To: Design
Re: Table tennis serving robot, kick-off

Clubs and home players want to practise alone. We need a robot that stands on the near end of a table, throws balls over the net and is refilled by the returns. Plan for 10,000 a year, at a middle price where cost counts.

**Play**
- Balls: 40 mm, 2.7 g. Table: 2.74 by 1.525 m.
- Speed 4 to 15 m/s. Spin: none, top, back, and side either way, in settings a coach can repeat.
- 40 to 60 balls a minute.
- Automatic sweep to both far corners, at least 15 times a minute. The coach can cut it down on either side by hand.
- Elevation set by hand from 20° down to 25° up. It must stay put.
- Balls leave 350 to 600 mm above the table.

**Balls in**
- At least 30 loose balls.
- Returns roll in over the sides, which may be 150 mm high at most.
- Our catch troughs pivot on two 16 mm bosses at the front, 200 mm apart and 162 mm up.

**Size**
- Footprint 350 by 350 mm; 700 mm high at any setting, for club cupboards; 3 kg at most.

**Power and control**
- Our 12 V, 3 A supply with a 5.5 by 2.1 mm plug; 24 W running.
- Our control box connects by a five-pin GX12 plug. Its pause key must cut power to every drive.

**Use**
- Dry, dusty halls up to 35 °C, in two-hour sessions.
- Jams should clear themselves. If one doesn't, the user reaches the ball without tools.
- A knock on the aimed part must not break its drive.

We mould, machine and assemble in house. Regular suppliers cover sheet metal, castings, rubber, springs, cut sheet, electronics, motors and fasteners.

# The design

**What the table asks for**

With the robot on the table end, its sweep axis is about 2.63 m from the far line. The corners lie at atan(0.7625 / 2.63) = 16° to each side. A ball at 15 m/s carries ½ · 0.0027 · 15² = 0.30 J, so at one ball a second the throw itself needs little power. The harder problems are grip on the ball, single-file feeding and knocks.

**Balls low, muzzle high**

A hopper above the head would feed by gravity, but the returns must enter below 150 mm. So the balls lie in a low bucket and are lifted 383 mm, from a rotor at 82 mm to the throat at 465 mm.

A belt of carriers could lift them. At one per 40 mm it would need about 19 carriers on its two runs. A rotor with three fingers pushes the whole queue up a channel instead. Eleven waiting balls weigh only 0.3 N.

The bucket is 318 mm wide, with sides 135 mm high. Its floor is a V of 35° and 44°, with a trough that falls 13° into the rotor. Filled level with the sides it has about 2.4 litres free; at half packing and 33.5 cm³ a ball, that is about 35 balls. It is one ABS moulding with 2.5 mm walls, tub and skirt together, and the largest tool in the product. The trough seats are in its front wall.

**One ball per finger**

The nylon fingers are hollowed on both flanks so that only one ball fits between two of them. Stainless springs 18, 45 and 70 mm long stand on them and stir the pile. A low wall strips each ball off the rotor into the 44 mm way.

The feed motor turns at 6,000 rpm through 12:60, 12:60 and 12:96, which is 200:1. That gives 30 rpm free and about 80 fingers a minute under load. Torque at the rotor is 3.2 mN m · 200 · 0.9³, about 0.47 N m, rated at 0.45, or 12 N at the balls' 37 mm orbit. The surplus is for friction and for balls wedged in the pile.

At the current limit the torque is 0.83 N m, which puts 25 N on the main gear's teeth at 33.6 mm radius. They are 4.2 mm wide, module 0.7. The controller then backs the rotor off 40° and tries again, three times at most.

**Grip and spin from two wheels**

One wheel against a fixed pad always spins the ball, so it cannot throw one without spin. Three wheels could spin it in any plane without turning the head. But three wheel motors at 0.67 A, with 0.32 A for feed and sweep, draw 28 W against the 24 W allowed. Two counter-rotating wheels remain, in a head that rolls ±90°.

The tyres are 50 mm across with a gap of 37.5 mm. They touch the ball over about 21 mm of travel, so 15 m/s needs 0.30 / 0.021 = 14 N, or 7 N from each tyre. I estimate a peak squeeze of 17 N. If its mean is two thirds of that, a friction coefficient of about 0.65 is needed, with nothing to spare; the grip of dusty tyres is to be measured. At 15,000 rpm the rims run at 39 m/s, which leaves room for slip and for unequal speeds.

The natural rubber is moulded round the hub's rim and through eight holes in its web, so it cannot fly off. Cranked plates of glass-filled nylon, chosen for the motor's heat, bring each motor's bush within 8 mm of its wheel's middle. The 2.3 mm shaft then sees 17 · 8 / 1.19 = 114 MPa. Brass adapters join shaft and hub.

The motors point to opposite sides. One shell tool therefore makes both halves of the head, and the head balances about its roll axis. A sprung acetal pin finds a notch every 45°, foam pads damp the roll, and the ends of the pin's groove stop the leads from winding up.

**A sweep meant to forgive knocks**

A servo could sweep the head, but it would need position control and would take every knock in its gears. A crank needs neither reversing nor a sensor. Its throw of 11.7 mm at 38 mm from the pan axis gives asin(11.7 / 38) = 17.9°, less about 0.2° of play. The pan motor drives it at 341:1, about 19 sweeps a minute under load.

The crank pin runs between two levers latched to the yoke's adapter. Spreading a lever adds lost motion and cuts off that side of the sweep. Three notches for each lever give nine patterns. The catches should slip at about 0.7 N m. With the pin at its nearest, 26.3 mm from the pan axis, that is 27 N on the pin and 0.31 N m at the crank, or about 20 N on the crank gear's teeth.

**Holding the elevation**

The head weighs about 0.4 kg, 66 mm ahead of the tilt axis, so it pulls down with 0.26 N m. A toothed sector would hold it, but only in steps. A brass knob clamps the yoke's cheek on a rubber washer instead. At 8.75 mm mean radius and a friction coefficient of 0.7, it needs 42 N. The throat's rim meets the yoke at 25° down and 30° up.

**Plastic, and where not**

At 10,000 a year, moulding pays for nearly every shaped piece. ABS makes the housings. Polycarbonate makes the column's cover, through which a jam can be seen, and the yoke, adapter and levers. Acetal and nylon make the gears. Walls are 2.4 or 2.5 mm on large pieces and about 2.2 mm on small ones, mostly with 0.6° of draft. All bearings are plain.

**Leads and plugs**

Each wheel lead leaves its housing at the rear and hangs in a loop to the column's back, to follow roll, tilt and pan; the loop's length is to be tested at the ends of travel. The feed and pan leads pass windows of 8 by 6.4 mm, which also let their plugs through, so a motor changes with its lead on. The feed, supply and control plugs each differ from the rest. The pause wire resets the controller, which is meant to switch off all four drives.

**Building and opening it**

The feed gears go into the spine and are closed in by the feed plate with its motor. Rotor, upper guide and board follow. The housing with yoke and pan gearbox is lowered on top, then the clear cover goes on. The head is closed round the throat and hung in the yoke, and the leads are plugged in before the board's cover shuts. The column drops into the bucket behind a floor rib. Two thumb screws hold it there, and three more hold its clear cover.

**Check against the brief**

- Speed, 4 to 15 m/s: to be tested. The low end is a tenth of full wheel speed, without speed sensors.
- Spin: directions met, with five roll positions 45° apart. Repeatability is to be tested.
- Rate: 80 fingers a minute. If 87 in 100 bring a ball, that is 70 balls, above the 60 asked. So the controller slows the feed to between 46 and 69 fingers, for 40 to 60 balls a minute; as the 87 is a guess, its settings are to be found by counting balls in a test.
- Sweep: met, 17.7° each side against 16°, about 19 a minute, with nine patterns.
- Elevation: range met, −25° to +30°. Holding is to be tested.
- Height of release: met, 422 to 516 mm.
- Balls: about 35 against 30, to be confirmed by filling. Sides met at 135 mm. Trough seats: places met. They taper from 16.4 to 16.2 mm, as seats 0.3 mm narrower would pinch a 16 mm boss; the fit is to be tested.
- Footprint: met, 318 mm wide and about 295 mm deep with the lead loops.
- Height: met. The worst case is 465 + 97 sin 30° + 91 cos 30° = 592 mm.
- Mass: about 2.5 kg of the 3 allowed, before guard and hold-down; to be added up piece by piece with both.
- Power: met, 1.7 A or about 20 W running. Left to itself, the second wheel would start at 2.5 A, and with the first wheel's 0.67 A that passes 3 A. So the controller ramps each start and holds it to 2 A, which makes 2.8 A with the other wheel, sweep and board; to be tested with our supply.
- Supply and control plugs: types met, with a 5.5 by 2.1 mm jack and a five-pin GX12 socket; the pin-outs are to be asked of the buyer.
- Pause: it acts on all four drives, though the wheels coast down. That every switch stays open during the reset has yet to be shown in the board's circuit.
- Jams: access without tools is met at the rotor and in the column, behind three thumb screws. Freeing a ball in the bend, the yoke or the head by finger is to be tested. With dusty, high-friction balls, some fingers may jam; self-clearing is to be tested.
- Knocks: not shown. A lever in its last notch stands against its stop, so its catch can't slip and the gears take the knock; it needs travel beyond the 18° drawn, or a slipping crank. The gear teeth are to be worked out at 20 N, then the whole tested.
- Heat and two-hour sessions: to be tested.
- Cost: not costed; to be worked out before tools are ordered, against a target price from the buyer.

A weak spot stays open: the plain bearings are unsealed against dust, and the halls are dusty. Seals or covers for them must be worked out, and their wear tested, before release.

Two hazards I don't accept, and both needs are missed. A finger pushed into the muzzle can reach the tyres; it must be kept from them while they turn, also when a ball is freed. The guard for this is to be worked out. It must not touch slow balls, which sink on their way out; it is to be tried at 4 m/s. The robot is light and tall, so a push of a few newtons at the head tips it; it must be held to the table, within the 0.5 kg left. The rear feet stand only about 30 mm from the table's end, so a clamp there has little leverage against a push to the rear. How to hold the front down as well is to be worked out.

The model has neither the guard nor the hold-down yet; both must be in it before release.

design.py (build123d, millimetres) builds the pieces and their assembly, and ends with product, the parts list, where each made piece names the folder of its shop programs. Its other words: bodies: what moves as one, the first standing still; joins: how the copies of a body hold; joints: a tree, each at 0 in the pose drawn; stops: copies that meet at the end of a range; loops: pins that close a linkage; couples: gears, screws, belts and cables; cables: drawn only; order: each copy with the way it comes from, and how far; show: about six seconds of the product at work; along: threaded on before the wire is fixed; prop: only held or worked on; limbs: a latch, tab or flap that bends as part of its piece; yearly: how many are made in a year; spec: the ratings, loads, sizes and flows of such a product; drives: what moves each axis; tools: tool points with their payload. Part 1 of 3:

FILE: design.py
"""Two-wheel table tennis serving robot: bucket, feed column, pan unit and throwing head."""

import functools
import math

from build123d import *


BALL, BALL_WAY = 40, 44
DRAFT, SHUT_OFF = 0.6, 3  # on walls, and on the edges of openings, where a mould's halves shut on each other
CORNER_R, SMALL_R, ROOT_R = 1.2, 1, 0.6  # inside corners of large mouldings, of small ones, and at the roots of ribs and bosses
WALL, SKIN = 2.5, 2.2  # large mouldings, small housings
PLAY, RUN = 0.2, 0.3  # between mouldings: on faces, and on the diameter of a bearing
PRESS = 0.03
GATE_RELIEF = 0.5  # room for a gate's vestige, where another piece lies close
PILOT = {2.2: 1.85, 2.9: 2.4}  # mouths of the cored holes for tapping screws
CLEAR = {2: 2.3, 2.2: 2.5, 2.5: 2.8, 2.9: 3.2, 3: 3.4, 4: 4.4}
INSERT_D, PIVOT_INSERT_D = 5, 4

CRANK_ANGLE, TILT, ROLL, FEED_ANGLE = 73, 12, 10, 30
TILT_DOWN, TILT_UP, ROLL_RANGE, LEVER_RANGE, CATCH_LIFT = 25, 30, 90, 18, 4.5

# Bucket
BUCKET_W, BUCKET_D, BUCKET_H, BUCKET_LEAN, BUCKET_CORNER = 318, 246, 200, 2, 6
SIDE_H, HORN_H, TOOL_TOP, RIM_R = 135, 222, 230, 2
TUB_X, TUB_Y, TUB_CORNER = 145, 106.8, 5
HORN_IN, HORN_OUT, HORN_BLEND = 49, 59, 14
HORN_HOLE_Y, HORN_HOLE_Z = (-109, -87), 215
RECESS_Y, RECESS_LOW_Y, RECESS_FLOOR, RECESS_LEDGE = -82.3, -90.5, 74, 163
DIVIDER_X, DIVIDER_Y = 5.5, -106
FOOT_H, FOOT_L, FOOT_SLANT = 15, 25, 9
PIVOT_X, PIVOT_Z, PIVOT_D = 100, 162, 16  # seats of the folding troughs
FLOOR_APEX, FLOOR_KNEE, FLOOR_SLOPES = 9, 62, (35, 44)
FLOOR_FALL = 6  # in front of the hood the ramps also fall toward it, so that no ball stays in a corner
PIT_Z, PIT_Y, TROUGH_SLOPE = 20, 89, 13  # the trough falls without a step right into the rotor
SPRUE_D, SPRUE_STUB = 6, 1.5  # what is left of the sprue under the middle of the floor
BAY_Y = 122.3  # room for the feed gears
TOE_X, TOE_T, TOE_H, TOE_LEAD = 12, 2, 4, 1  # a rib in front of the feed plate's lower edge keeps the column from rocking back
POCKET_X, POCKET_Y, POCKET_H, POCKET_FLOOR = 74, 150, 196, 110
MOUNT_X, MOUNT_Z, MOUNT_SEAT_Y = 86, 178, 116.3

# Column: drawn with X across, Y up from the floor and Z forward from the ball track
TRACK_Y = 100
SPINE_FOOT, SPINE_TOP, SPINE_HALF, SPINE_DEPTH = 168, 432, (39, 36.4), 14
EAR_X, EAR_TOP, EAR_BACK, EAR_RIBS = 95, 199, 6.2, (170, 178, 186, 194)
STAY_X, STAY_BACK, STAY_TIP = (31, 33.7, 35.7), -16.85, 0.7  # the spine's two stays inside the top housing
CHANNEL_H, CHANNEL_WALL = 24, 2.6
BACK_RIBS, BACK_RIB_DEPTH = (314, 400), 7
CASE_X, CASE_BOTTOM, CASE_DEPTH = 45.5, 42, 17
CASE_SCREWS = [(x, y) for x in (-36, 36) for y in (61, 158)]
CASE_POST_Z = -12
ROTOR = (0, 82)
ORBIT, LEAVE, S_BEND, RING_H = 37, 35, 45, 42  # the balls' way out of the rotor
RING_ENDS, STRIPPER = (224, 316, 406), (12, 20.5)  # angles at which the ring wall ends; the stripper's start and height
POST_D, SLEEVE_D, SLEEVE_TOP = 12, 16.4, 13.8
HUB_D, HUB_FOOT, HUB_FOOT_D, DOG = 30, -8, 30.8, 2.4
FINGER_Z, FINGER_TIP, FINGER_FIXING, FINGER_PEG, FINGER_WELL = (22, 25), 45, (11, 28), 2.6, 1  # screw and peg lie at a radius and an angle
NEST_D, NEST_AT = 48, (38, 56)  # the hollow in each flank of a finger
MOUTH_Z, MOUTH_R, MOUTH_ARCH, MOUTH_ENDS, MOUTH_FLARE = 43, 60, 30, (40, 165), 40  # the hood's funnel
STIR_R, STIR_D, STIR_WIRE, STIR_PEG, STIR_LENGTHS = 22, 9, 1.5, 8, (18, 45, 70)  # two break up the pile, the short one lets a last ball by
FEED_MODULE, FEED_TEETH, FEED_LAYOUT = 0.7, (12, 60, 96), (100, 40, 13)
FEED_LEVELS, FEED_PIN = (-3.2, -7.2, -11.7), (3, 18)
FEED_PIN_Z, PIN_FLOOR = -19.6, 1
GEAR_FACE, GEAR_SHIFT, MAIN_FACE = 3, 0.3, 4.2
FEED_LEAD, PLUG_WAY = (31.5, 174.2), (8, 6.4)  # each window that a lead passes also passes its plug
HOOD_X, HOOD_EAVE, HOOD_RIDGE_X, HOOD_TOP, HOOD_DEPTH = 104, 145, 44, 177, 60
HOOD_HEM_X, HOOD_HEM_GAP = 73, 0.5  # where the hood's lower edge leaves the floor, and its gap at the back
COVER_WALL, COVER_HALF, COVER_TOP, COVER_RIB_Z = 2.4, 25.1, 434, 51
COVER_RIBS = [202 + 45 * k for k in range(5)]
COVER_SCREWS, COVER_SCREW_HEAD = [(-32.5, 282), (32.5, 230), (32.5, 350)], 9
BADGE, BADGE_Y, BADGE_T = ((40.7, 0, 9), (0, 18.5, 46), (-40.7, 0, 9), (0, -18.5, 46)), 238, 0.5  # an oval of four arcs, 56 x 28
GUIDE_SCREWS = [(x, 424) for x in (-16.5, 16.5)]
BEND_R, RAIL_X = 32, 9  # the balls' way into the yoke
BOARD, BOARD_Y, BOARD_T, BOARD_Z = (48, 56), 251, 1.6, -5.5
BOARD_HOLES, BOARD_HOLE_D = [(x, y) for x in (-20.5, 20.5) for y in (-24.5, 24.5)], 2.4
MOTOR_SOCKETS = [(8.6 * (k - 1.5), 22) for k in range(4)]
SUPPLY_SOCKET, CONTROL_SOCKET = (11, -22), (-7, -22)
JST_XH, JST_PH = (2.5, 4.9, 5.8, 7, 9.8), (2, 3.9, 4.5, 6, 8)  # pitch, length beyond the pins, depth, height bare and with the plug
SADDLE, SADDLE_Z, LEAD_D = (14, 303), -10.7, 1.5  # the board's cover pinches each wheel lead on a saddle
LID_X, LID_Y, LID_Z, LID_BOX_X, LID_BOX_Y, LID_TOP = 35, (199, 309), -12, 28, (203, 302), -25
LID_SCREWS = [(x, y) for x in (-31.8, 31.8) for y in (211, 302)]
JACK_AT, SIGNAL_AT, PLUG_L = (-12, 215.5), (0, 288), 28
JACK_NECK, SIGNAL_NECK = (8, 7), (12, 11)  # thread, and across the flats that keep each socket from turning
VENTS = [232 + 9 * k for k in range(5)]

# Column top: drawn from the pan axis at the height of the deck
PAN_Y, DECK_Z, THROAT_DROP = 42, 490, 25
HOUSING_X, HOUSING_FRONT, HOUSING_BACK, HOUSING_H = 39, -9, 78, 82
CHIN_Y, LIP_Z, LIP_T, CHIN_R, NOTCH_X = 18, -53, 3.2, 10, 28
CHIN_BEVEL = (2, 30)  # width and angle of a bevel that runs out up each corner of the chin, so that its edge leans
HOUSING_SCREWS = [(x, 420) for x in (-31.5, 31.5)]
CAP_X, CAP_FRONT, CAP_SIDE, CAP_BACK, CAP_H = 44, 2, 41, 64, 44
CAP_BAND = (1, 5)  # the band round the cap's foot: proud and high
CAP_SCREWS = [(x, 26) for x in (-32, 32)]
PLATE_INSET = 2.4  # the gear plate's rim, from the cap's outside
PLATE_FOOT, CAP_BOSS, PILOT_D, PILOT_H = 7.6, 6.6, 5, 1.5  # the gear plate stands on pilots of the deck, the cap in rings of the plate
PAN_LEAD = (32.5, 35)
ADAPTER_Z, LEVER_Z, PLATE_Z, BRACKET_Z = (0.8, 2.8), (3, 6), (8, 10), (24, 26)
PIN_D, PIN_FLATS, ADAPTER_HUB, LEVER_EYE, LEVER_X = 6, 4.4, 10, 15, 11
KEY_X, KEY_Y, KEY_Z = 16, 7.7, -1.9  # the adapter's key behind the yoke's roof
WAIST_X = 17.7  # the adapter's flanks meet the gear plate's feet 1.5 degrees beyond the sweep
SCALE_RIM, SCALE_R, SCALE_WALL, SCALE_TOP, SCALE_HALF = 87, 80, 2.6, 13, 38  # the clear scale behind the cap; angles count from the back
NOTCH_AT, NOTCH_DEPTH, CATCH_PRELOAD = 15.5, 0.8, 0.3
CATCH_R, CATCH_T, CATCH_ROOT, CATCH_TOP = 78.4, 1.6, 6, 12  # each lever's springy arm
WING_Y, WING_ANGLE, LEVER_TAB, TAB_TOP = 71, 18, (65.5, 72, 12), 16  # the tab's radii and angle
LEVER_GATE, GATE_GROOVE = (61, 6), 5  # radius and angle of each lever's gate; its vestige runs in a groove of the adapter
CRANK, CRANK_THROW, CRANK_PIN, CRANK_JOURNAL, CRANK_HUB = (0, 38), 11.7, 4, 27.9, 9.4
PAN_MODULE, PAN_TEETH, PAN_LAYOUT = 0.5, (12, 48, 64), (225, -22, 20, 78)
PAN_LEVELS, PAN_PIN, CRANK_AXLE = (10.3, 13.7, 17.1, 20.5), (2, 16), (3, 12)
PAN_PIN_Z = (7.6, 9, 9)
BRACKET_SCREWS = [(-23, 43), (27, 10.5)]

# Yoke, throat and head: drawn with X backward, Y up and Z to the right
TILT_AHEAD, NIP_AHEAD = 26, 66
YOKE_H, YOKE_BACK, CHEEK_Z, CHEEK_NOSE = 24.3, 5, (27.2, 29.7), 11
THROAT_R, THROAT_X, THROAT_FLANGE = 24.3, (-33, -4), (26, 4)
DETENT_X, DETENT_D, DETENT_GROOVE, DETENT_L, NOTCH = 44.5, 4, 0.8, 6, 0.5
DETENT_SPRING = (3.8, 0.5, 6, 9.2)  # outside, wire, fitted and free length
BRAKE, BRAKE_X, BRAKE_SQUEEZE = (9, 10, 3), 44, 1.1
WASHER, WASHER_SQUEEZE = (21, 14, 1), 0.15  # the tilt clamp's rubber washer
KNOB_D, KNOB_L, KNOB_NECK, KNOB_SHOULDER, KNOB_STUD, KNOB_RELIEF = 10, 10, (7, 7), 1.5, 7.2, 1.3
BARREL_R, BARREL_X = 28, (-31, 51)
BOX_X, BOX_Y, BOX_Z, BOX_EDGE, BOX_CORNERS = 31, (4, 74), (18, 59), 6, (9, 18)
SPLIT_Z, WINDOW_Y, FOOT_Y, FOOT_Z = 9.5, 18, 30, 22
COLLAR_EAR, COLLAR_SCREW = (37.5, 4), (36.5, 32.5)
SHELL_SCREWS, SHELL_SEAT_Z, WELL_D = [(x, 25.5) for x in (-24, 24)], 4, 4.9
SHELL_PILOT = (4.2, 1.5)  # a spigot round each of these screws sets one shell on the other
CORNER_SCREWS, CORNER_Z, DOME_R = [(x, -68.5) for x in (-25.5, 25.5)], 12, 26
RAIL_Y = 16.5
MOTOR_COVER_Y, MOTOR_COVER_Z, MOTOR_COVER_PEG = 19, (52.5, 54.5), 2.4  # its seams and the seat of its screws
LEAD_Y, LEAD_WAY, VENT_HOLE = 60, 3.6, (8, 23)
VENT_SLOTS, VENT_W, VENT_FOOT = (-7.5, 7.5), 3.5, 26  # in the rear wall, about the motor's axis
SPIGOT_R, MUZZLE_X = 25, -36
BEAD, RING_KEY = 0.35, (2, 1.2)  # the spin ring's snap, and its keys on the seam
FILM_Y, FILM_Z, FILM_T = (10, 66.5), (-6.5, 52), 0.25
NIP, WHEEL_D, WHEEL_W, TYRE_BORE = 37.5, 50, 14, 28.4
RIM_D, RIM_W, TYRE_KEYS = 38, 11, (8, 2.2, 15.7)  # the holes that the rubber flows through: number, diameter and radius
MOTOR_Z, PLATE_EAR_Z, PLATE_SCREW_X, PLATE_POST = (8, 10.5), 13, 21.5, 5.6
SHAFT_ADAPTER, ADAPTER_FLATS, ADAPTER_THREAD = (7, -9, 7), (5, 7), 6  # diameter and ends; across flats and their length
LEAF_AT, LEAF_W, LEAF_T, LEAF_FOOT, LEAF_BEND = (-21, 12, 23), 6, 0.3, 4, 1.6
LEAF_LEGS = ((-15, 35), (50, 7))  # each bend, and the straight after it

# Motors: can diameter and length, boss diameter and height, shaft diameter and length, screw size and spacing
MOTOR_385 = (27.7, 37.8, 10, 2.5, 2.3, 12, 2.5, 16)
MOTOR_385_SHORT = (27.7, 37.8, 10, 2.5, 2.3, 7, 2.5, 16)
MOTOR_300 = (24.4, 12.3, 6.2, 1.5, 2, 6, 2, 16)
SHAFT_FLAT, SHAFT_KNURL, KNURL_L, ADAPTER_BORE = 0.4, 2.37, 6.5, 2.35


def tan(angle):
    return math.tan(math.radians(angle))


def polar(r, angle, centre=(0, 0)):
    return (centre[0] + r * math.cos(math.radians(angle)), centre[1] + r * math.sin(math.radians(angle)))


def gear_centres(first, module, teeth, layout):
    """The axes of a train, from its output gear to its motor."""
    pinion, wheel, last = teeth
    centres = [first]
    for k, angle in enumerate(layout):
        centres.append(polar(module * (pinion + (wheel if k else last)) / 2, angle, centres[-1]))
    return centres


def gear_angles(first, teeth, layout):
    """How each gear of that train is turned so that its teeth mesh."""
    pinion, wheel, last = teeth
    angles = [first]
    for k, angle in enumerate(layout):
        angles.append(angle + 180 + 180 / pinion - (angles[-1] - angle) * (wheel if k else last) / pinion)
    return angles


FEED_AXES = gear_centres(ROTOR, FEED_MODULE, FEED_TEETH, FEED_LAYOUT)
PAN_AXES = gear_centres(CRANK, PAN_MODULE, PAN_TEETH, PAN_LAYOUT)
FEED_MOTOR_SCREWS = [polar(MOTOR_385[7] / 2, FEED_LAYOUT[-1] + a, FEED_AXES[-1]) for a in (90, 270)]
PAN_MOTOR_SCREWS = [polar(MOTOR_300[7] / 2, PAN_LAYOUT[-1] + a, PAN_AXES[-1]) for a in (90, 270)]
CRANK_PIN_AT = polar(CRANK_THROW, CRANK_ANGLE, CRANK)
PAN = -math.degrees(math.atan2(*CRANK_PIN_AT))
HOUSING_BOTTOM = DECK_Z - HOUSING_H
BOSS_H = TRACK_Y - PAN_Y - CHIN_Y - SKIN - 0.1
HALF_WAY = BALL_WAY / 2
NOSE_Z = ADAPTER_Z[1] + ROOT_R  # each catch's nose runs above the root of the scale's wall
POST_TOP = FINGER_Z[1] + RUN
MAIN_BACK = FEED_LEVELS[2] - MAIN_FACE
FEED_GEAR_L = FEED_LEVELS[1] - FEED_LEVELS[2] + MAIN_FACE
FINGER_SCREW, FINGER_PEG_AT = [polar(FINGER_FIXING[0], side * FINGER_FIXING[1]) for side in (-1, 1)]
WHEEL_Y = (NIP + WHEEL_D) / 2
SHELL_WELLS = [(x, -y) for x, y in SHELL_SCREWS]
MOTOR_COVER_SCREWS = [(x, -y) for x, y in CORNER_SCREWS]
PLATE_POSTS = [(x, WHEEL_Y) for x in (-PLATE_SCREW_X, PLATE_SCREW_X)]
LEAD_Z = MOTOR_COVER_Z[0] - LEAD_WAY / 2
EAR_FACE = CHEEK_Z[0] - 0.15
WASHER_Z = CHEEK_Z[0] + WASHER_SQUEEZE - WASHER[2]
TURN_OUT = math.radians(LEAVE)
STRAIGHT = (ORBIT * math.cos(TURN_OUT) - S_BEND * (1 - math.cos(TURN_OUT))) / math.sin(TURN_OUT)
S_END = STRAIGHT + S_BEND * TURN_OUT
S_TOP = ROTOR[1] + (ORBIT + S_BEND) * math.sin(TURN_OUT) + STRAIGHT * math.cos(TURN_OUT)
BEND_CENTRE = (HALF_WAY + BEND_R, DECK_Z - THROAT_DROP - BEND_R)  # forward of the track, and height
ALONG_X, ALONG_Y = Plane.YZ, Plane.XZ  # ALONG_Y looks toward -Y
FALLING = Plane((0, TRACK_Y - HOOD_DEPTH, FLOOR_APEX), x_dir=(1, 0, 0), z_dir=(0, -1, tan(FLOOR_FALL)))


# ---------------------------------------------------------------- outlines and features

def outline(*corners):
    """A polygon; a corner given as (x, y, r) is rounded."""
    with BuildSketch() as sketch:
        with BuildLine():
            Polyline(*[c[:2] for c in corners], close=True)
        make_face()
        for c in corners:
            if len(c) > 2 and c[2]:
                fillet(sketch.vertices().sort_by_distance((*c[:2], 0))[0], c[2])
    return sketch.face()


def both_sides(*half):
    """A polygon that is symmetric about the Y axis, from its right half."""
    return outline(*half, *[(-c[0], *c[1:]) for c in reversed(half) if c[0]])


def rect(x0, x1, y0, y1, r=0):
    return outline((x0, y0, r), (x1, y0, r), (x1, y1, r), (x0, y1, r))


def disc(d, at=(0, 0)):
    return Face(Wire.make_circle(d / 2, Plane((*at, 0))))


def strip(a, b, width):
    """A straight rib from a to b."""
    angle = math.degrees(math.atan2(b[1] - a[1], b[0] - a[0]))
    return outline(*[polar(width / 2, angle + side, end) for end, side in ((a, -90), (b, -90), (b, 90), (a, 90))])


def flatted(d, across):
    """A circle with two flats that face along X."""
    with BuildSketch() as sketch:
        Circle(d / 2)
        Rectangle(across, 2 * d, mode=Mode.INTERSECT)
    return sketch.face()


def plug_way(at, angle=0):
    x, y = PLUG_WAY[0] / 2, PLUG_WAY[1] / 2
    return rect(-x, x, -y, y, 0.5).moved(Pos(*at) * Rot(0, 0, angle))


def d_shape(d):
    """A motor shaft's section, with its flat toward +X."""
    with BuildSketch() as sketch:
        Circle(d / 2)
        with Locations((d - SHAFT_FLAT, 0)):
            Rectangle(d, d, mode=Mode.SUBTRACT)
    return sketch.face()


def grown(face, by):
    return Face(face.outer_wire().offset_2d(by, kind=Kind.INTERSECTION)) if by else face


def prism(face, start, end, draft=DRAFT, on=Plane.XY):
    """The outline carried from level start to level end of a plane; it narrows by the draft on its way."""
    solid = extrude(face, amount=abs(end - start), dir=(0, 0, end - start), mode=Mode.PRIVATE).solid()
    if draft:
        walls = [f for f in solid.faces() if abs(f.normal_at().Z) < 0.5]
        solid = solid.draft(walls, Plane((0, 0, 0), z_dir=(0, 0, end - start)), draft)
    return solid.moved(on.location * Pos(0, 0, start))


def pad(face, start, end, draft=DRAFT, on=Plane.XY):
    add(prism(face, start, end, draft, on))


def pocket(face, start, end, draft=DRAFT, on=Plane.XY):
    add(prism(face, start, end, draft, on), mode=Mode.SUBTRACT)


def trim(face, start, end, draft=0, on=Plane.XY):
    add(prism(face, start, end, draft, on), mode=Mode.INTERSECT)


def bosses(places, d, start, end, draft=DRAFT, on=Plane.XY):
    add([prism(disc(d, p), start, end, draft, on) for p in places])


def holes(places, d, start, end, draft=0, on=Plane.XY):
    add([prism(disc(d, p), start, end, draft, on) for p in places], mode=Mode.SUBTRACT)


def pilots(places, screw, mouth, end):
    holes(places, PILOT[screw], mouth, end, DRAFT)


def lead_ins(places, d, level, toward, size=0.3):
    """A chamfer in the mouth of holes that run from level toward +Z (1) or -Z (-1)."""
    holes(places, d + 2 * size, level, level + toward * (size + 0.1), 45)


def inside_corners(part, *levels):
    """The edges at which two faces meet in a sharp hollow corner: all, or those that lie at these heights."""
    sides = {}
    for face in part.faces():
        for edge in face.edges():
            sides.setdefault(edge, []).append((face.normal_at(edge @ 0.5), edge % 0.5))
    hollow = lambda one, other=None: other and one[0].cross(other[0]).dot(one[1]) < -0.75
    level = lambda edge: not levels or any(all(abs((edge @ t).Z - z) < 0.01 for t in (0, 0.5, 1)) for z in levels)
    return ShapeList(edge for edge, faces in sides.items() if hollow(*faces) and level(edge))


def rib(face, start, end, draft=DRAFT, root=ROOT_R):
    """A rib or boss with a rounded root."""
    with BuildPart(mode=Mode.PRIVATE) as part:
        box, below = face.bounding_box(), start - math.copysign(1, end - start)
        base = rect(box.min.X - 2 * root, box.max.X + 2 * root, box.min.Y - 2 * root, box.max.Y + 2 * root)
        pad(base, start, below, 0)
        pad(face, start, end, draft)
        fillet(inside_corners(part, start), root)
        pocket(base, start, below, 0)
    add(part.part)


def posts(places, d, start, end, draft=DRAFT):
    for place in places:
        rib(disc(d, place), start, end, draft)


def turned(*profile, axis=Axis.Z, mode=Mode.ADD):
    """Revolves a profile of (radius, place along the axis)."""
    face = outline(*profile).moved(Plane.XZ.location) if axis == Axis.Z else outline(*[(c[1], c[0], *c[2:]) for c in profile])
    return revolve(face, axis, mode=mode)


def teeth(module, count, shift):
    """Involute spur teeth, 20 degrees, thinned for a backlash of 0.16 modules."""
    pitch = module * count / 2
    base, tip, root = pitch * math.cos(math.radians(20)), pitch + module * (1 + shift), pitch - module * (1.25 - shift)
    involute = lambda r: math.tan(math.acos(base / r)) - math.acos(base / r)
    half = lambda r: math.degrees((math.pi / 2 + 2 * shift * tan(20) - 0.08) / count + involute(pitch) - involute(max(r, base)))
    foot = max(root, base)
    flank, edges = (foot, (foot + tip) / 2, tip), []
    for k in range(count):
        middle = 360 * k / count
        for side in (-1, 1):
            edges.append(Edge.make_three_point_arc(*[polar(r, middle + side * half(r)) for r in flank]))
            if root < foot:
                edges.append(Edge.make_line(polar(root, middle + side * half(foot)), polar(foot, middle + side * half(foot))))
        edges.append(Edge.make_line(polar(tip, middle - half(tip)), polar(tip, middle + half(tip))))
        edges.append(Edge.make_line(polar(root, middle + half(foot)), polar(root, middle + 360 / count - half(foot))))
    return Face(Wire(edges))


# ---------------------------------------------------------------- bucket

def floor_height(x):
    return FLOOR_APEX + min(abs(x), FLOOR_KNEE) * tan(FLOOR_SLOPES[0]) + max(abs(x) - FLOOR_KNEE, 0) * tan(FLOOR_SLOPES[1])


def trough_height(y):
    return PIT_Z + (PIT_Y - y) * tan(TROUGH_SLOPE)


def bucket_body(inset):
    """The skirt with the rear pocket's block, so far inside its skin."""
    x, y = BUCKET_W / 2 - inset, BUCKET_D / 2 - inset
    with BuildPart() as skirt:
        pad(rect(-x, x, -y, y), 0, HORN_H - inset, BUCKET_LEAN)
        fillet([e for e in skirt.edges() if abs(e.tangent_at().Z) > 0.9], BUCKET_CORNER - inset)
        pad(rect(inset - POCKET_X, POCKET_X - inset, TRACK_Y, POCKET_Y - inset, 6 - inset), 0, POCKET_H - inset)
    return skirt.part


def bucket_hollows(grow):
    """All that is sunk into the bucket from above, grown by so much."""
    far, edge = BUCKET_W / 2 + 16, BUCKET_D / 2 + 12
    with BuildPart() as tub:
        plan = both_sides((HORN_OUT, RECESS_Y + 2), (HORN_OUT, -TUB_Y, TUB_CORNER), (far, -TUB_Y), (far, TUB_Y), (HORN_IN, TUB_Y), (HORN_IN, BAY_Y))
        pad(grown(plan, grow), TOOL_TOP, 0)
        knee, lip = floor_height(FLOOR_KNEE), [(TUB_X - 0.1, floor_height(TUB_X)), (TUB_X, SIDE_H)]
        run_out = [(FLOOR_KNEE + (SIDE_H - knee) / tan(FLOOR_SLOPES[1]), SIDE_H)]  # underneath, the ramps run into the rim without a lip
        ramps = both_sides((0, FLOOR_APEX), (FLOOR_KNEE, knee), *(run_out if grow else lip), (far + 9, SIDE_H), (far + 9, TOOL_TOP + 9))
        trim(grown(ramps, grow), -far, far, on=ALONG_Y)
        reach = 2 * FLOOR_KNEE + 6
        vee = both_sides((0, 0), *[(x, reach * tan(FLOOR_SLOPES[0])) for x in (reach, far + 9)], (far + 9, 2 * TOOL_TOP))
        trim(grown(vee, grow), -far, 2 * far, on=FALLING)
        trough = outline((far, PIT_Z), (PIT_Y, PIT_Z), (-far, trough_height(-far)), (-far, TOOL_TOP + 9), (far, TOOL_TOP + 9))
        trim(grown(trough, grow), -far - 20, far + 20, on=ALONG_X)
    with BuildPart() as shoulders:
        for side in (-1, 1):
            shoulder = outline((side * (HORN_OUT - 1.2), TOOL_TOP + 9), (side * (HORN_OUT - 0.4), BUCKET_H - grow, HORN_BLEND + grow),
                               (side * far, BUCKET_H - grow), (side * far, TOOL_TOP + 9))
            pad(shoulder.moved(Pos(-side * grow, 0)), -edge, edge, 0, ALONG_Y)
    with BuildPart() as recess:
        pad(grown(both_sides((DIVIDER_X, DIVIDER_Y), (DIVIDER_X, RECESS_LOW_Y), (HORN_IN, RECESS_LOW_Y), (HORN_IN, -edge)), grow), TOOL_TOP,
            RECESS_FLOOR - grow)
        pad(grown(rect(-HORN_IN, HORN_IN, -edge, RECESS_Y), grow), TOOL_TOP, RECESS_LEDGE - grow)
        pad(grown(rect(-HORN_IN, HORN_IN, -edge, RECESS_Y + 12), grow), TOOL_TOP, BUCKET_H - grow)
    store = prism(grown(rect(4.2 - POCKET_X, POCKET_X - 4.2, BAY_Y + 1.9, POCKET_Y - 4.2, 2), grow), POCKET_H + 4, POCKET_FLOOR - grow)
    return [tub.part, shoulders.part, recess.part, store]


def bucket_underside(depth):
    """The room between skirt and tub, which opens downward, so far under the skin."""
    with BuildPart() as room:
        add(bucket_body(depth))
        for hollow in bucket_hollows(depth):
            add(hollow, mode=Mode.SUBTRACT)
    return room.part


def bucket_arches():
    """The arches between the four feet."""
    arch = lambda half: both_sides((half - FOOT_L + FOOT_SLANT, -FOOT_H), (half - FOOT_L - FOOT_SLANT, FOOT_H, 7))
    return [prism(arch(BUCKET_W / 2), -BUCKET_W, BUCKET_W, 0, ALONG_Y), prism(arch(BUCKET_D / 2), -BUCKET_W, BUCKET_W, 0, ALONG_X)]


def bucket_side_holes():
    """Holes across the pull, by the way that their cores leave."""
    face = BUCKET_D / 2 - PIVOT_Z * tan(BUCKET_LEAN)
    front = [prism(disc(d, (x, PIVOT_Z)), face + 6, face - depth, draft, ALONG_Y) for x in (-PIVOT_X, PIVOT_X)
             for d, depth, draft in ((PIVOT_D + 1.5, 1.2, 5), (6, 3.5, 0))]
    back = [prism(disc(d, (x, MOUNT_Z)), -BUCKET_D / 2, -end, 0, ALONG_Y) for x in (-MOUNT_X, MOUNT_X)
            for d, end in ((15, MOUNT_SEAT_Y), (CLEAR[4], TUB_Y - 2))]
    horns = [[prism(disc(4, (y, HORN_HOLE_Z)), side * (HORN_OUT + 4), side * (HORN_IN - 1), 0, ALONG_X) for y in HORN_HOLE_Y] for side in (-1, 1)]
    return {"-Y": front, "+Y": back, "-X": horns[0], "+X": horns[1]}


def toe_rib():
    """The column's foot drops in behind it, over a lead-in."""
    back = TRACK_Y - RUN
    with BuildPart() as part:
        rib(rect(-TOE_X, TOE_X, back - TOE_T, back), PIT_Z, PIT_Z + TOE_H)
        chamfer(part.faces().sort_by(Axis.Z)[-1].edges().sort_by(Axis.Y)[-1], TOE_LEAD)
    return part.part


def is_rim(edge):
    """The bucket's upper edges, but for the seams where a horn's blend runs out."""
    box, x = edge.bounding_box(), abs(edge.center().X)
    seam = box.size.X < 0.1 and box.max.Z < HORN_H - 1 and x < PIVOT_X
    return box.min.Z > BUCKET_H - 0.1 and x > HORN_IN - 1 and not seam or abs(box.min.Z - SIDE_H) < 0.1 and box.size.Y > TUB_Y


def make_bucket():
    with BuildPart() as part:
        add(bucket_body(0))
        for hollow in bucket_hollows(0):
            add(hollow, mode=Mode.SUBTRACT)
        fillet([e for e in part.edges() if is_rim(e)], RIM_R)
        fillet(inside_corners(part), CORNER_R)
        add(bucket_underside(WALL), mode=Mode.SUBTRACT)
        for x in [screw + side * (CLEAR[4] / 2 + 0.9) for screw in (-MOUNT_X, MOUNT_X) for side in (-1, 1)]:  # ribs that take the thumb screws' load
            pad(rect(x - 1, x + 1, TUB_Y + 0.5, TUB_Y + 8.5), BUCKET_H - 1, MOUNT_Z - 8)
        fillet(inside_corners(part), CORNER_R)
        add(toe_rib())
        bosses([(0, 0)], SPRUE_D, trough_height(0) - 1, trough_height(0) - WALL - SPRUE_STUB, 1)
        for arch in bucket_arches():
            add(arch, mode=Mode.SUBTRACT)
        for cores in bucket_side_holes().values():
            add(cores, mode=Mode.SUBTRACT)
    return part.part


# ---------------------------------------------------------------- column

def way_point(s, left=0):
    """A point beside the balls' way, s from where they leave the rotor."""
    if s <= 0:
        return polar(ORBIT + left, 180 - LEAVE - math.degrees(s / ORBIT), ROTOR)
    if s <= STRAIGHT:
        return polar(s, 90 - LEAVE, way_point(0, left))
    if s <= S_END:
        return polar(S_BEND - left, -math.degrees((S_END - s) / S_BEND), (-S_BEND, S_TOP))
    return (-left, S_TOP + s - S_END)


def on_orbit(angle):
    """How far along the way a ball is at that angle about the rotor."""
    return ORBIT * math.radians(180 - LEAVE - angle)


def way_wall(start, end, near, far):
    """A wall along the balls' way, between two distances to its left."""
    stops = [start, *[s for s in (0, STRAIGHT, S_END) if start < s < end], end]
    edges = [Edge.make_line(way_point(s, near), way_point(s, far)) for s in (start, end)]
    for left in (near, far):
        for a, b in zip(stops, stops[1:]):
            points = [way_point(s, left) for s in (a, (a + b) / 2, b)]
            edges.append(Edge.make_three_point_arc(*points) if b <= 0 or STRAIGHT <= a < S_END else Edge.make_line(points[0], points[2]))
    return Face(Wire(edges))


def spine_half(y):
    return SPINE_HALF[0] + (SPINE_HALF[1] - SPINE_HALF[0]) * (y - EAR_TOP) / (SPINE_TOP - EAR_TOP)


def gear_case(inset):
    x, low = CASE_X - inset, CASE_BOTTOM + inset
    return both_sides((x, low, 14 - inset), (x, SPINE_FOOT + WALL - inset, 2 if inset else 0))


def stay(side):
    """It carries the top housing's deck, and takes the head's moment off the housing's screws; its tip clears the housing's round corners."""
    near, flange, far = (side * x for x in STAY_X)
    top = DECK_Z - SKIN
    with BuildPart() as part:
        pad(rect(*sorted((near, far)), SPINE_TOP - 1, top), -WALL, 0, 0)
        pad(rect(*sorted((flange, far)), SPINE_TOP - 6, top), -WALL, STAY_BACK)
        fillet(inside_corners(part).filter_by(Axis.Y), CORNER_R)
        pocket(outline((far - side * STAY_TIP, top + 0.1), (far + side, top + 0.1), (far + side, top - STAY_TIP - 0.9)), 0, STAY_BACK, 0)
        pocket(outline((top + 0.1, STAY_BACK + STAY_TIP), (top + 0.1, STAY_BACK - 1), (top - STAY_TIP - 0.9, STAY_BACK - 1)), near, far, 0, ALONG_X)
    return part.part


def make_spine():
    mounts = [(x, MOUNT_Z) for x in (-MOUNT_X, MOUNT_X)]
    board_posts = [(x, BOARD_Y + y) for x, y in BOARD_HOLES]
    low, high = BACK_RIBS
    with BuildPart() as part:
        # web with its mounting ears, and the case of the feed gears
        pad(both_sides((EAR_X, SPINE_FOOT), (EAR_X, EAR_TOP, 4), (SPINE_HALF[0], EAR_TOP), (SPINE_HALF[1], SPINE_TOP)), -WALL, 0, 0)
        pad(gear_case(0), -WALL, -CASE_DEPTH - WALL)
        pocket(gear_case(WALL), -WALL, -CASE_DEPTH)
        for side in (-1, 1):
            wide, narrow = SPINE_HALF
            wall = ((wide, SPINE_FOOT + 1), (wide, EAR_TOP), (narrow, SPINE_TOP), (narrow - WALL, SPINE_TOP), (wide - WALL, SPINE_FOOT + 1))
            pad(outline(*[(side * x, y) for x, y in wall]), -WALL, -SPINE_DEPTH)
            pad(rect(*sorted((side * HALF_WAY, side * (HALF_WAY + CHANNEL_WALL))), SPINE_FOOT, SPINE_TOP), 0, CHANNEL_H)
        fillet(inside_corners(part, 0, -CASE_DEPTH), CORNER_R)
        fillet(inside_corners(part).filter_by_position(Axis.X, 1 - SPINE_HALF[0], SPINE_HALF[0] - 1), CORNER_R)
        # ribs of the open back and of the ears
        for a, b in (((-36, low), (36, low)), ((-35, high), (35, high)), ((-35, low + 8), (35, high - 8)), ((35, low + 8), (-35, high - 8))):
            rib(strip(a, b, 1.6), -WALL, -BACK_RIB_DEPTH)
        for side in (-1, 1):
            for y in EAR_RIBS:
                rib(strip((side * (SPINE_HALF[0] - 1), y), (side * (EAR_X - 1), y), 2.2), -WALL, PLAY - EAR_BACK)
            rib(strip((side * (SADDLE[0] - 4), SADDLE[1]), (side * (SADDLE[0] + 4), SADDLE[1]), 2), -WALL, SADDLE_Z)
            pad(rect(*sorted((side * (SPINE_HALF[1] - 2.2), side * (SPINE_HALF[1] - 0.2))), HOUSING_BOTTOM + 2, SPINE_TOP - 1), 1 - SPINE_DEPTH,
                TRACK_Y + SKIN + 0.5 - PAN_Y - HOUSING_BACK)
            add(stay(side))
        # rotor post, gear pins and the feed plate's screws
        posts([ROTOR], SLEEVE_D, -CASE_DEPTH, MAIN_BACK - PLAY, 0)  # a collar keeps the main gear's back, and its gate, off the floor
        posts([ROTOR], POST_D, MAIN_BACK - PLAY, POST_TOP)
        holes([ROTOR], POST_D - 2 * WALL, -CASE_DEPTH - WALL, POST_TOP - 10, DRAFT)
        pilots([ROTOR], 2.9, POST_TOP, POST_TOP - 10)
        for axis, level in zip(FEED_AXES[1:3], FEED_LEVELS[1::-1]):
            seat = level - FEED_GEAR_L - PLAY
            posts([axis], 7, -CASE_DEPTH, seat)
            posts([axis], 7, -CASE_DEPTH - WALL, FEED_PIN_Z - PIN_FLOOR)
            holes([axis], FEED_PIN[0] - PRESS, 0, FEED_PIN_Z)
            lead_ins([axis], FEED_PIN[0] - PRESS, seat, -1)
        posts(FEED_AXES[3:], 5, -CASE_DEPTH, -MOTOR_385_SHORT[5] - RUN)  # keeps the pinion on its shaft
        posts(CASE_SCREWS, 10.6, -CASE_DEPTH, CASE_POST_Z, 0)
        holes(CASE_SCREWS, 6.4, -CASE_DEPTH - WALL, CASE_POST_Z - WALL, 0)
        holes(CASE_SCREWS, CLEAR[2.9], CASE_POST_Z, -CASE_DEPTH)
        # inserts for the thumb screws; each is drawn at the size of its hole, into which its knurl is melted
        posts(mounts, 10, -WALL, -EAR_BACK)
        holes(mounts, INSERT_D, 0, -EAR_BACK)
        posts(COVER_SCREWS, 9.6, -WALL, -7.5)
        holes(COVER_SCREWS, INSERT_D, 0, -7.5)
        # posts of the board and of its cover
        posts(board_posts, 5, -WALL, BOARD_Z, 0)
        pilots(board_posts, 2.2, BOARD_Z, CORNER_R)
        posts(LID_SCREWS, 4.8, -WALL, LID_Z)
        pilots(LID_SCREWS, 2.2, LID_Z, -WALL)
        # long bosses for the top housing
        posts(HOUSING_SCREWS, 7.2, 0, BOSS_H)
        holes(HOUSING_SCREWS, 3.8, -WALL - CORNER_R, BOSS_H - 10, DRAFT)
        pilots(HOUSING_SCREWS, 2.9, BOSS_H, BOSS_H - 10)
        holes(GUIDE_SCREWS, CLEAR[2.9], 0, -WALL)
        pocket(plug_way(FEED_LEAD), 0, -WALL - CORNER_R, 0)
    return part.part


def make_feed_plate():
    top, outer = S_END + SPINE_FOOT - PLAY - S_TOP, HALF_WAY + CHANNEL_WALL
    motor = FEED_AXES[-1]
    left, right, far = map(on_orbit, RING_ENDS)
    floor = lambda x: (x, floor_height(x) + RUN)
    plate = both_sides(floor((PIT_Z - FLOOR_APEX) / tan(FLOOR_SLOPES[0])), floor(FLOOR_KNEE), floor(HOOD_X), (HOOD_X, HOOD_EAVE), (EAR_X, SPINE_FOOT - PLAY))
    with BuildPart() as part:
        # a ring wall on each side of the rotor; between them the balls lie on the bucket's floor, which falls toward the plate
        rib(way_wall(left, top, HALF_WAY, outer), 0, RING_H, root=SMALL_R)
        rib(way_wall(far, right, HALF_WAY, outer), 0, RING_H, root=SMALL_R)
        # the way's other wall begins low, under the fingers, and strips each ball off the rotor
        rib(way_wall(STRIPPER[0], top, -HALF_WAY, -outer), 0, STRIPPER[1], root=SMALL_R)
        pad(way_wall(STRAIGHT + 5, top, -HALF_WAY, -outer), 0, RING_H)
        trim(plate, 0, RING_H, DRAFT)
        pad(plate, -WALL, 0, 0)
        holes([ROTOR], HUB_D + 1, 0, -WALL)
        bosses(CASE_SCREWS, 6, -WALL, CASE_POST_Z)
        pilots(CASE_SCREWS, 2.9, CASE_POST_Z, -2)
        for axis, level in zip(FEED_AXES[1:3], FEED_LEVELS[1::-1]):
            bosses([axis], 6, -WALL, level + PLAY)
            holes([axis], FEED_PIN[0] + 0.1, FEED_PIN_Z + FEED_PIN[1] + PLAY, -CASE_DEPTH)
            lead_ins([axis], FEED_PIN[0] + 0.1, level + PLAY, 1)
        holes([motor], MOTOR_385[2] + PLAY, 0, -WALL)
        holes(FEED_MOTOR_SCREWS, CLEAR[2.5], 0, -WALL)
    return part.part


def transfer_gear(module, counts, pinion_face, bore):
    """A wheel from z = 0 down, with its pinion below it."""
    with BuildPart() as part:
        pad(teeth(module, counts[1], -GEAR_SHIFT), 0, -GEAR_FACE, 0)
        pad(teeth(module, counts[0], GEAR_SHIFT), -GEAR_FACE, -GEAR_FACE - pinion_face, 0)
        web = module * (counts[1] / 2 - 4.5)
        turned((module * 8, 0), (web, 0), (web - 0.2, -1.2), (module * 8 + 0.2, -1.2), mode=Mode.SUBTRACT)
        holes([(0, 0)], bore + 0.15, 0, -GEAR_FACE - pinion_face)
        lead_ins([(0, 0)], bore + 0.15, -GEAR_FACE - pinion_face, 1)
    return part.part


def motor_pinion(module, counts, shaft):
    with BuildPart() as part:
        pad(teeth(module, counts[0], GEAR_SHIFT), 0, -GEAR_FACE, 0)
        pocket(d_shape(shaft - 0.02), 0, -GEAR_FACE, 0)
        lead_ins([(0, 0)], shaft - 0.02, 0, -1)
    return part.part


def make_feed_transfer_gear():
    return transfer_gear(FEED_MODULE, FEED_TEETH, FEED_GEAR_L - GEAR_FACE, FEED_PIN[0])


def make_feed_pinion():
    return motor_pinion(FEED_MODULE, FEED_TEETH, MOTOR_385_SHORT[4])


def post_bore(z):
    return POST_D + RUN - 2 * (z - MAIN_BACK + PLAY) * tan(DRAFT)


def make_main_gear():
    """Its long sleeve keeps it square on the post; three dogs drive the pickup wheel."""
    front, back = FEED_LEVELS[2], MAIN_BACK
    rim = FEED_MODULE * FEED_TEETH[2] / 2 - 3.5
    with BuildPart() as part:
        pad(teeth(FEED_MODULE, FEED_TEETH[2], -GEAR_SHIFT), front, back, 0)
        holes([(0, 0)], 2 * rim, front, back + 2)
        bosses([(0, 0)], SLEEVE_D, back + 2, SLEEVE_TOP)
        for k in range(3):
            pad(strip(polar(SLEEVE_D / 2 - 1, 120 * k), polar(HUB_D / 2 - 0.2, 120 * k), DOG), back + 2, 0)
        holes([(0, 0)], post_bore(back), back, SLEEVE_TOP, DRAFT)
        lead_ins([(0, 0)], post_bore(back), back, 1)
    return part.part


def pickup_room():
    return prism(disc(HUB_D - 2 * SKIN + 0.4), HUB_FOOT, FINGER_Z[0] - WALL)


def pickup_foot():
    """The hub's foot flares, so that the mould shuts off in its notches."""
    return prism(disc(HUB_FOOT_D), HUB_FOOT, 2, SHUT_OFF)


def pickup_notches():
    """One for each of the main gear's dogs."""
    return [prism(strip(polar(HUB_D / 2 - 4, 120 * k), polar(HUB_D / 2 + 1, 120 * k), DOG + PLAY), HUB_FOOT, 1) for k in range(3)]


def make_pickup_wheel():
    top, bearing = FINGER_Z[0], SLEEVE_TOP + PLAY
    turned_to = lambda p: [polar(math.hypot(*p), math.degrees(math.atan2(p[1], p[0])) + 120 * k) for k in range(3)]
    with BuildPart() as part:
        bosses([(0, 0)], HUB_D, HUB_FOOT, top)
        add(pickup_foot())
        add([pickup_room(), *pickup_notches()], mode=Mode.SUBTRACT)
        for end in (bearing, FINGER_Z[1]):
            bosses([(0, 0)], SLEEVE_D - 1, top - WALL, end)
        holes([(0, 0)], post_bore(bearing), bearing, FINGER_Z[1], DRAFT)
        lead_ins([(0, 0)], post_bore(bearing), bearing, 1)
        for k in range(3):  # a rib under each finger's screw
            angle = 120 * k - FINGER_FIXING[1]
            pad(strip(polar(SLEEVE_D / 2 - 1.5, angle), polar(HUB_D / 2 - 1.5, angle), 4.6), top - WALL, top - 6)
        pilots(turned_to(FINGER_SCREW), 2.2, top, top - 6)
        holes(turned_to(FINGER_PEG_AT), FINGER_PEG + 0.1, top, top - WALL)
    return part.part

def make_finger():
    """A flat blade that pushes a ball at its middle. Two blades leave room for one ball only; the others slide on their faces."""
    low, high = FINGER_Z
    apex, peg = (PLAY / 2, 0), STIR_D - 2 * STIR_WIRE - 0.05
    with BuildPart() as part:
        with BuildSketch(mode=Mode.PRIVATE) as blade:
            Circle(FINGER_TIP)
            add(outline(apex, polar(3 * FINGER_TIP, -60, apex), polar(3 * FINGER_TIP, 60, apex)), mode=Mode.INTERSECT)
            with Locations([polar(NEST_AT[0], side * NEST_AT[1]) for side in (-1, 1)]):
                Circle(NEST_D / 2, mode=Mode.SUBTRACT)
            Circle((SLEEVE_D - 1 + PLAY) / 2, mode=Mode.SUBTRACT)
            tips = blade.vertices().sort_by(Axis.Y)
            fillet([tips[0], tips[-1]], 1.5)
        pad(blade.face(), low, high, 0)
        holes([FINGER_SCREW], CLEAR[2.2], low, high)
        holes([FINGER_SCREW], 4.6, high, high - FINGER_WELL)
        bosses([FINGER_PEG_AT], FINGER_PEG, low, low - WALL + 0.3, 0)
        bosses([(STIR_R, 0)], peg, high, high + STIR_PEG)
        holes([(STIR_R, 0)], peg - 3.2, high + STIR_PEG, high, DRAFT)
    return part.part


def make_rotor_cap():
    with BuildPart() as part:
        turned((CLEAR[2.9] / 2, 0), (7.5, 0), (7.5, 1.2), (6.7, 2), (CLEAR[2.9] / 2, 2))
    return part.part


def coil(outside, wire, length):
    with BuildPart() as part:
        bosses([(0, 0)], outside, 0, length, 0)
        holes([(0, 0)], outside - 2 * wire, 0, length)
    return part.part


def make_short_stirrer():
    return coil(STIR_D, STIR_WIRE, STIR_LENGTHS[0])


def make_middle_stirrer():
    return coil(STIR_D, STIR_WIRE, STIR_LENGTHS[1])


def make_long_stirrer():
    return coil(STIR_D, STIR_WIRE, STIR_LENGTHS[2])


def cover_channel(grow, start, end):
    """The round-fronted channel of the cover, from its inner face outward."""
    half, spring = COVER_HALF + grow, CHANNEL_H + 1 + 0.27 * grow
    with BuildSketch() as section:
        with BuildLine():
            Polyline((0.4 - half, spring), (-half, 0), (half, 0), (half - 0.4, spring))
            ThreePointArc((half - 0.4, spring), (0, BALL_WAY + grow), (0.4 - half, spring))
        make_face()
    return prism(section.face(), -start, -end, 0, ALONG_Y)


def hood_mouth(grow, flare):
    """The funnel through which balls roll into the rotor; it is shut above, where they leave."""
    shut = outline(ROTOR, *[polar(3 * MOUTH_R, angle, ROTOR) for angle in (MOUTH_ENDS[0], 90, MOUTH_ENDS[1])])
    with BuildPart() as mouth:
        bosses([ROTOR], 2 * (MOUTH_R + grow), MOUTH_Z, HOOD_DEPTH + 1, -flare)
        pocket(grown(shut, -grow), MOUTH_Z, HOOD_DEPTH + 1, flare)
        bosses([ROTOR], 2 * (MOUTH_ARCH + grow), MOUTH_Z, HOOD_DEPTH + 1, -flare)
    return mouth.part


def cover_bounds():
    """The hood's hem and the channel's top end, which lean so that the mould shuts off on them."""
    floor = lambda x: (x, floor_height(x) + HOOD_HEM_GAP)
    return prism(both_sides(floor(HOOD_HEM_X), floor(HOOD_X + 9), (HOOD_X + 9, COVER_TOP)), 0, HOOD_DEPTH + 1, SHUT_OFF)


def cover_rooms():
    x, ridge = HOOD_X - COVER_WALL, HOOD_TOP - COVER_WALL
    with BuildPart() as hood:
        pad(both_sides((x, 0), (x, HOOD_EAVE - 1.2, 10), (HOOD_RIDGE_X - 0.5, ridge, 6)), 0, HOOD_DEPTH - COVER_WALL, 1)
        add(hood_mouth(COVER_WALL / math.cos(math.radians(MOUTH_FLARE)), MOUTH_FLARE), mode=Mode.SUBTRACT)
        fillet(hood.faces().sort_by(Axis.Z)[-1].edges(), CORNER_R)
    with BuildPart() as channel:  # its foot is rounded over the roots of the spine's walls
        add(cover_channel(0, ridge - 6, COVER_TOP + 2))
        pad(rect(-SPINE_HALF[1], SPINE_HALF[1], ridge - 6, COVER_TOP + 2), 0, -1, 0)
        fillet(inside_corners(channel), CORNER_R)
    return [hood.part, channel.part]


def badge_oval(inset):
    return grown(outline(*BADGE).moved(Pos(0, BADGE_Y)), -inset)


def make_clear_cover():
    outer, front = COVER_HALF + COVER_WALL, HOOD_DEPTH - COVER_WALL
    with BuildPart() as part:
        add(cover_channel(COVER_WALL, HOOD_TOP - 3, COVER_TOP + 1))
        pad(both_sides((SPINE_HALF[0] + 5, HOOD_TOP - 1.5), (SPINE_HALF[0], HOOD_TOP + 12), (spine_half(HOUSING_BOTTOM), HOUSING_BOTTOM - 0.5)), 0,
            COVER_WALL, 0)
        # the hood keeps the pile off the motor and the balls' way up
        pad(both_sides((HOOD_X, 0), (HOOD_X, HOOD_EAVE, 12), (HOOD_RIDGE_X, HOOD_TOP, 8)), 0, HOOD_DEPTH, 1)
        add(cover_bounds(), mode=Mode.INTERSECT)
        fillet(inside_corners(part), CORNER_R)
        # the badge's seat, and the ribs; the second of them ends on the seat
        pad(badge_oval(1.6), CHANNEL_H - 4, COVER_RIB_Z)
        pocket(badge_oval(3.4), COVER_RIB_Z, CHANNEL_H)
        add(cover_channel(COVER_WALL, BADGE_Y - 14, BADGE_Y + 14))
        first, second, *others = [prism(rect(0.7 - outer, outer - 0.7, y - 1, y + 1), CHANNEL_H - 4, COVER_RIB_Z) for y in COVER_RIBS]
        add([first, *others])
        fillet(inside_corners(part).filter_by(GeomType.LINE, reverse=True), ROOT_R)
        add(second - prism(badge_oval(2.5), COVER_RIB_Z, 0))
        for room in cover_rooms():
            add(room, mode=Mode.SUBTRACT)
        # the funnel's slope seats a ball or turns it away; from its lip on, a rail holds the balls back
        rib(way_wall(on_orbit(MOUTH_ENDS[1]), S_END + HOOD_TOP - 2.5 - S_TOP, -1, 1), front, BALL_WAY)
        for mouth in (hood_mouth(0, MOUTH_FLARE), hood_mouth(0.6, 0)):
            add(mouth, mode=Mode.SUBTRACT)
        fillet(inside_corners(part).filter_by(lambda e: e.length > 12 and e.center().Y < HOOD_TOP), ROOT_R)
        holes(COVER_SCREWS, CLEAR[4], 0, COVER_WALL)
        holes(COVER_SCREWS, COVER_SCREW_HEAD + 2 * PLAY, COVER_WALL, COVER_WALL + CORNER_R)
    return part.part


def make_badge():
    with BuildPart() as part:
        pad(outline(*BADGE), 0, BADGE_T, 0)
    return part.part


def make_upper_guide():
    forward, level = BEND_CENTRE
    top, foot = DECK_Z - SKIN, SPINE_TOP + PLAY
    radius = BEND_R + math.sqrt(HALF_WAY ** 2 - (RAIL_X - 1) ** 2)
    with BuildPart() as rails:
        for x in (-RAIL_X, RAIL_X):
            pad(rect(x - 1.2, x + 1.2, foot, top), -WALL, forward - 7)
        holes([(level, forward)], 2 * radius, -HALF_WAY, HALF_WAY, on=ALONG_X)
    with BuildPart() as part:
        side = HALF_WAY + CHANNEL_WALL
        pad(rect(-side, side, GUIDE_SCREWS[0][1] - 6, top), -WALL, -2 * WALL, 0)
        add(rails.part)
        for x in (-side, HALF_WAY):
            pad(rect(x, x + CHANNEL_WALL, foot, top), -WALL, forward - 14)
        bosses(GUIDE_SCREWS, 6, -2 * WALL, -10)
        fillet(inside_corners(part), SMALL_R)
        pilots(GUIDE_SCREWS, 2.9, -WALL, -10)
    return part.part


def make_board():
    with BuildPart() as part:
        pad(rect(-BOARD[0] / 2, BOARD[0] / 2, -BOARD[1] / 2, BOARD[1] / 2), 0, BOARD_T, 0)
        holes(BOARD_HOLES, BOARD_HOLE_D, 0, BOARD_T)
    return part.part


def lid_room():
    return prism(rect(2 - LID_BOX_X, LID_BOX_X - 2, LID_BOX_Y[0] + 2, LID_BOX_Y[1] - 2, 2), LID_Z, LID_TOP + 2, 1)


def make_board_cover():
    with BuildPart() as part:
        pad(rect(-LID_X, LID_X, *LID_Y, 2), LID_Z, LID_Z - 2, 0)
        pad(rect(-LID_BOX_X, LID_BOX_X, *LID_BOX_Y, 4), LID_Z - 2, LID_TOP, 1)
        fillet(part.faces().sort_by(Axis.Z)[0].edges(), 2)
        add(lid_room(), mode=Mode.SUBTRACT)
        fillet(inside_corners(part), SMALL_R)
        for y in VENTS:
            pocket(rect(-21, 21, y - 1.75, y + 1.75, 1), LID_TOP, LID_TOP + 2, 0)
        for place, (d, across) in ((JACK_AT, JACK_NECK), (SIGNAL_AT, SIGNAL_NECK)):
            pocket(flatted(d + PLAY, across + PLAY).moved(Pos(*place)), LID_TOP, LID_TOP + 2, 0)
        holes(LID_SCREWS, CLEAR[2.2], LID_Z, LID_Z - 2)
    return part.part


# ---------------------------------------------------------------- column top and pan drive

def housing_rooms():
    """The mouth, which is drawn upward, and the rear room, the chin, its notch and the window over that, which are drawn downward."""
    inner, step = HOUSING_X - SKIN, CHIN_Y + SKIN
    mouth_x = inner - HOUSING_H * tan(DRAFT)
    mouth = prism(rect(-mouth_x, mouth_x, HOUSING_FRONT - 1, step - 1), 1, LIP_Z + 2)
    rear = prism(rect(-inner, inner, step - 0.13, HOUSING_BACK - SKIN), -HOUSING_H, -SKIN)
    with BuildPart() as chin:
        pad(outline((HOUSING_FRONT - 9, LIP_Z), (CHIN_Y - 0.3, LIP_Z, CHIN_R), (CHIN_Y, -HOUSING_H - 1), (HOUSING_FRONT - 9, -HOUSING_H - 1)),
            -HOUSING_X - 9, HOUSING_X + 9, 0, ALONG_X)
        width, angle = CHIN_BEVEL
        near, far = [polar(r, angle, (HOUSING_X - width, CHIN_Y)) for r in (-6, 12)]
        for side in (-1, 1):
            pad(outline(*[(side * x, y) for x, y in (near, far, (far[0], 0), (near[0], 0))]), -HOUSING_H, LIP_Z - CHIN_R + 0.5, SHUT_OFF)
    notch = prism(rect(-NOTCH_X - 0.1, NOTCH_X + 0.1, 10.5, step + 4), -HOUSING_H, LIP_Z + 2)
    jamb = NOTCH_X + 0.1 - (HOUSING_H + LIP_Z + 2) * tan(DRAFT)
    window = prism(rect(-jamb, jamb, CHIN_Y - 2, step + 6), LIP_Z + 2, -SKIN, SHUT_OFF)
    return mouth, rear, chin.part, notch, window


def housing_screw_holes():
    return [prism(disc(CLEAR[2.9], (x, z - DECK_Z)), 1 - CHIN_Y, -CHIN_Y - SKIN - 0.6, 0, ALONG_Y) for x, z in HOUSING_SCREWS]


def make_top_housing():
    mouth, rear, *openings = housing_rooms()
    with BuildPart() as part:
        pad(both_sides((HOUSING_X, HOUSING_FRONT, 1.2), (HOUSING_X, HOUSING_BACK, 3)), -HOUSING_H, 0)
        add([mouth, rear], mode=Mode.SUBTRACT)
        fillet(inside_corners(part), SMALL_R)
        add(openings, mode=Mode.SUBTRACT)
        for side in (-1, 1):  # guides in front of the spine's stays
            face = TRACK_Y - PAN_Y - 0.1
            pad(rect(*sorted((side * (STAY_X[0] + 1), side * (HOUSING_X - 1.5))), face - 1.8, face), -SKIN, -24)
        pad(rect(2 - HOUSING_X, HOUSING_X - 2, HOUSING_FRONT + 1, 7), LIP_Z + 2, LIP_Z + LIP_T, 0)  # thicker under the head's weight
        bosses([(0, 0)], PIN_D + 5, LIP_Z + LIP_T, -THROAT_DROP - YOKE_H - 0.1, 0)
        holes([(0, 0)], PIN_D + RUN, LIP_Z, LIP_Z + 6)
        lead_ins([(0, 0)], PIN_D + RUN, -THROAT_DROP - YOKE_H - 0.1, -1)
        bosses(CAP_SCREWS, PILOT_D, 0, PILOT_H, 5)
        holes(CAP_SCREWS, CLEAR[2.9], PILOT_H, -SKIN)
        pocket(plug_way(PAN_LEAD, 90), 0, -SKIN - SMALL_R, 0)
        add(housing_screw_holes(), mode=Mode.SUBTRACT)
    return part.part


def yoke_room():
    """The ball's way through the yoke, with a rib on each cheek that keeps the ball in the middle; its core leaves forward."""
    with BuildPart() as room:
        pad(rect(-HALF_WAY - 0.4, HALF_WAY + 0.4, -CHEEK_Z[0] - 0.1, CHEEK_Z[0] + 0.1), -TILT_AHEAD - CHEEK_NOSE - 1, YOKE_BACK + 1, on=ALONG_X)
        for side in (-1, 1):
            pocket(rect(-1.2, 1.2, *sorted((side * HALF_WAY, side * (CHEEK_Z[0] + 1)))), YOKE_BACK + 2, CHEEK_NOSE + 2 - TILT_AHEAD, on=ALONG_X)
    return room.part


def yoke_stop(angle):
    """Where the throat's rim meets the yoke's roof or floor."""
    return THROAT_R * math.sin(math.radians(angle)) + THROAT_X[1] * math.cos(math.radians(angle)) - TILT_AHEAD


def make_yoke():
    pivot = (-TILT_AHEAD, 0)
    roof, floor, ridge = yoke_stop(TILT_UP), yoke_stop(TILT_DOWN), THROAT_DROP + ADAPTER_Z[0]
    with BuildPart() as part:
        with BuildSketch(mode=Mode.PRIVATE) as cheek:
            with BuildLine():
                Polyline(polar(CHEEK_NOSE, 215, pivot), (floor, -HALF_WAY + 1), (floor, -YOKE_H), (YOKE_BACK, -YOKE_H), (YOKE_BACK, ridge), (-YOKE_BACK, ridge),
                         (-YOKE_BACK - 1.5, YOKE_H), (roof, YOKE_H), (roof, HALF_WAY - 1), polar(CHEEK_NOSE, 145, pivot))
                ThreePointArc(polar(CHEEK_NOSE, 145, pivot), polar(CHEEK_NOSE, 180, pivot), polar(CHEEK_NOSE, 215, pivot))
            make_face()
        for side in (-1, 1):
            pad(cheek.face(), 0, side * CHEEK_Z[1])
        add(yoke_room(), mode=Mode.SUBTRACT)
        bosses([(0, 0)], PIN_D, YOKE_H - 1, -LIP_Z - THROAT_DROP, 0, ALONG_Y)
        pad(flatted(PIN_D, PIN_FLATS).moved(Rot(0, 0, 90)), 1 - YOKE_H, -THROAT_DROP - PLATE_Z[0], 0, ALONG_Y)
        holes([pivot], 4 + PLAY, -CHEEK_Z[1], CHEEK_Z[1])
        for k in range(7):  # the tilt scale
            angle = -TILT_UP + k * (TILT_UP + TILT_DOWN) / 6
            pocket(strip(polar(12, angle, pivot), polar(17, angle, pivot), 0.6), CHEEK_Z[1], CHEEK_Z[1] - 0.3, 0)
    return part.part


def behind(r, angle):
    """A point by its radius from the pan axis, and its angle from the back toward the right."""
    return polar(r, 90 - angle)


def arc_wall(near, far, start, end):
    """A wall round the pan axis, between two radii and two angles from the back."""
    arcs = [Edge.make_three_point_arc(*[behind(r, a) for a in (start, (start + end) / 2, end)]) for r in (near, far)]
    return Face(Wire([*arcs, *[Edge.make_line(behind(near, a), behind(far, a)) for a in (start, end)]]))
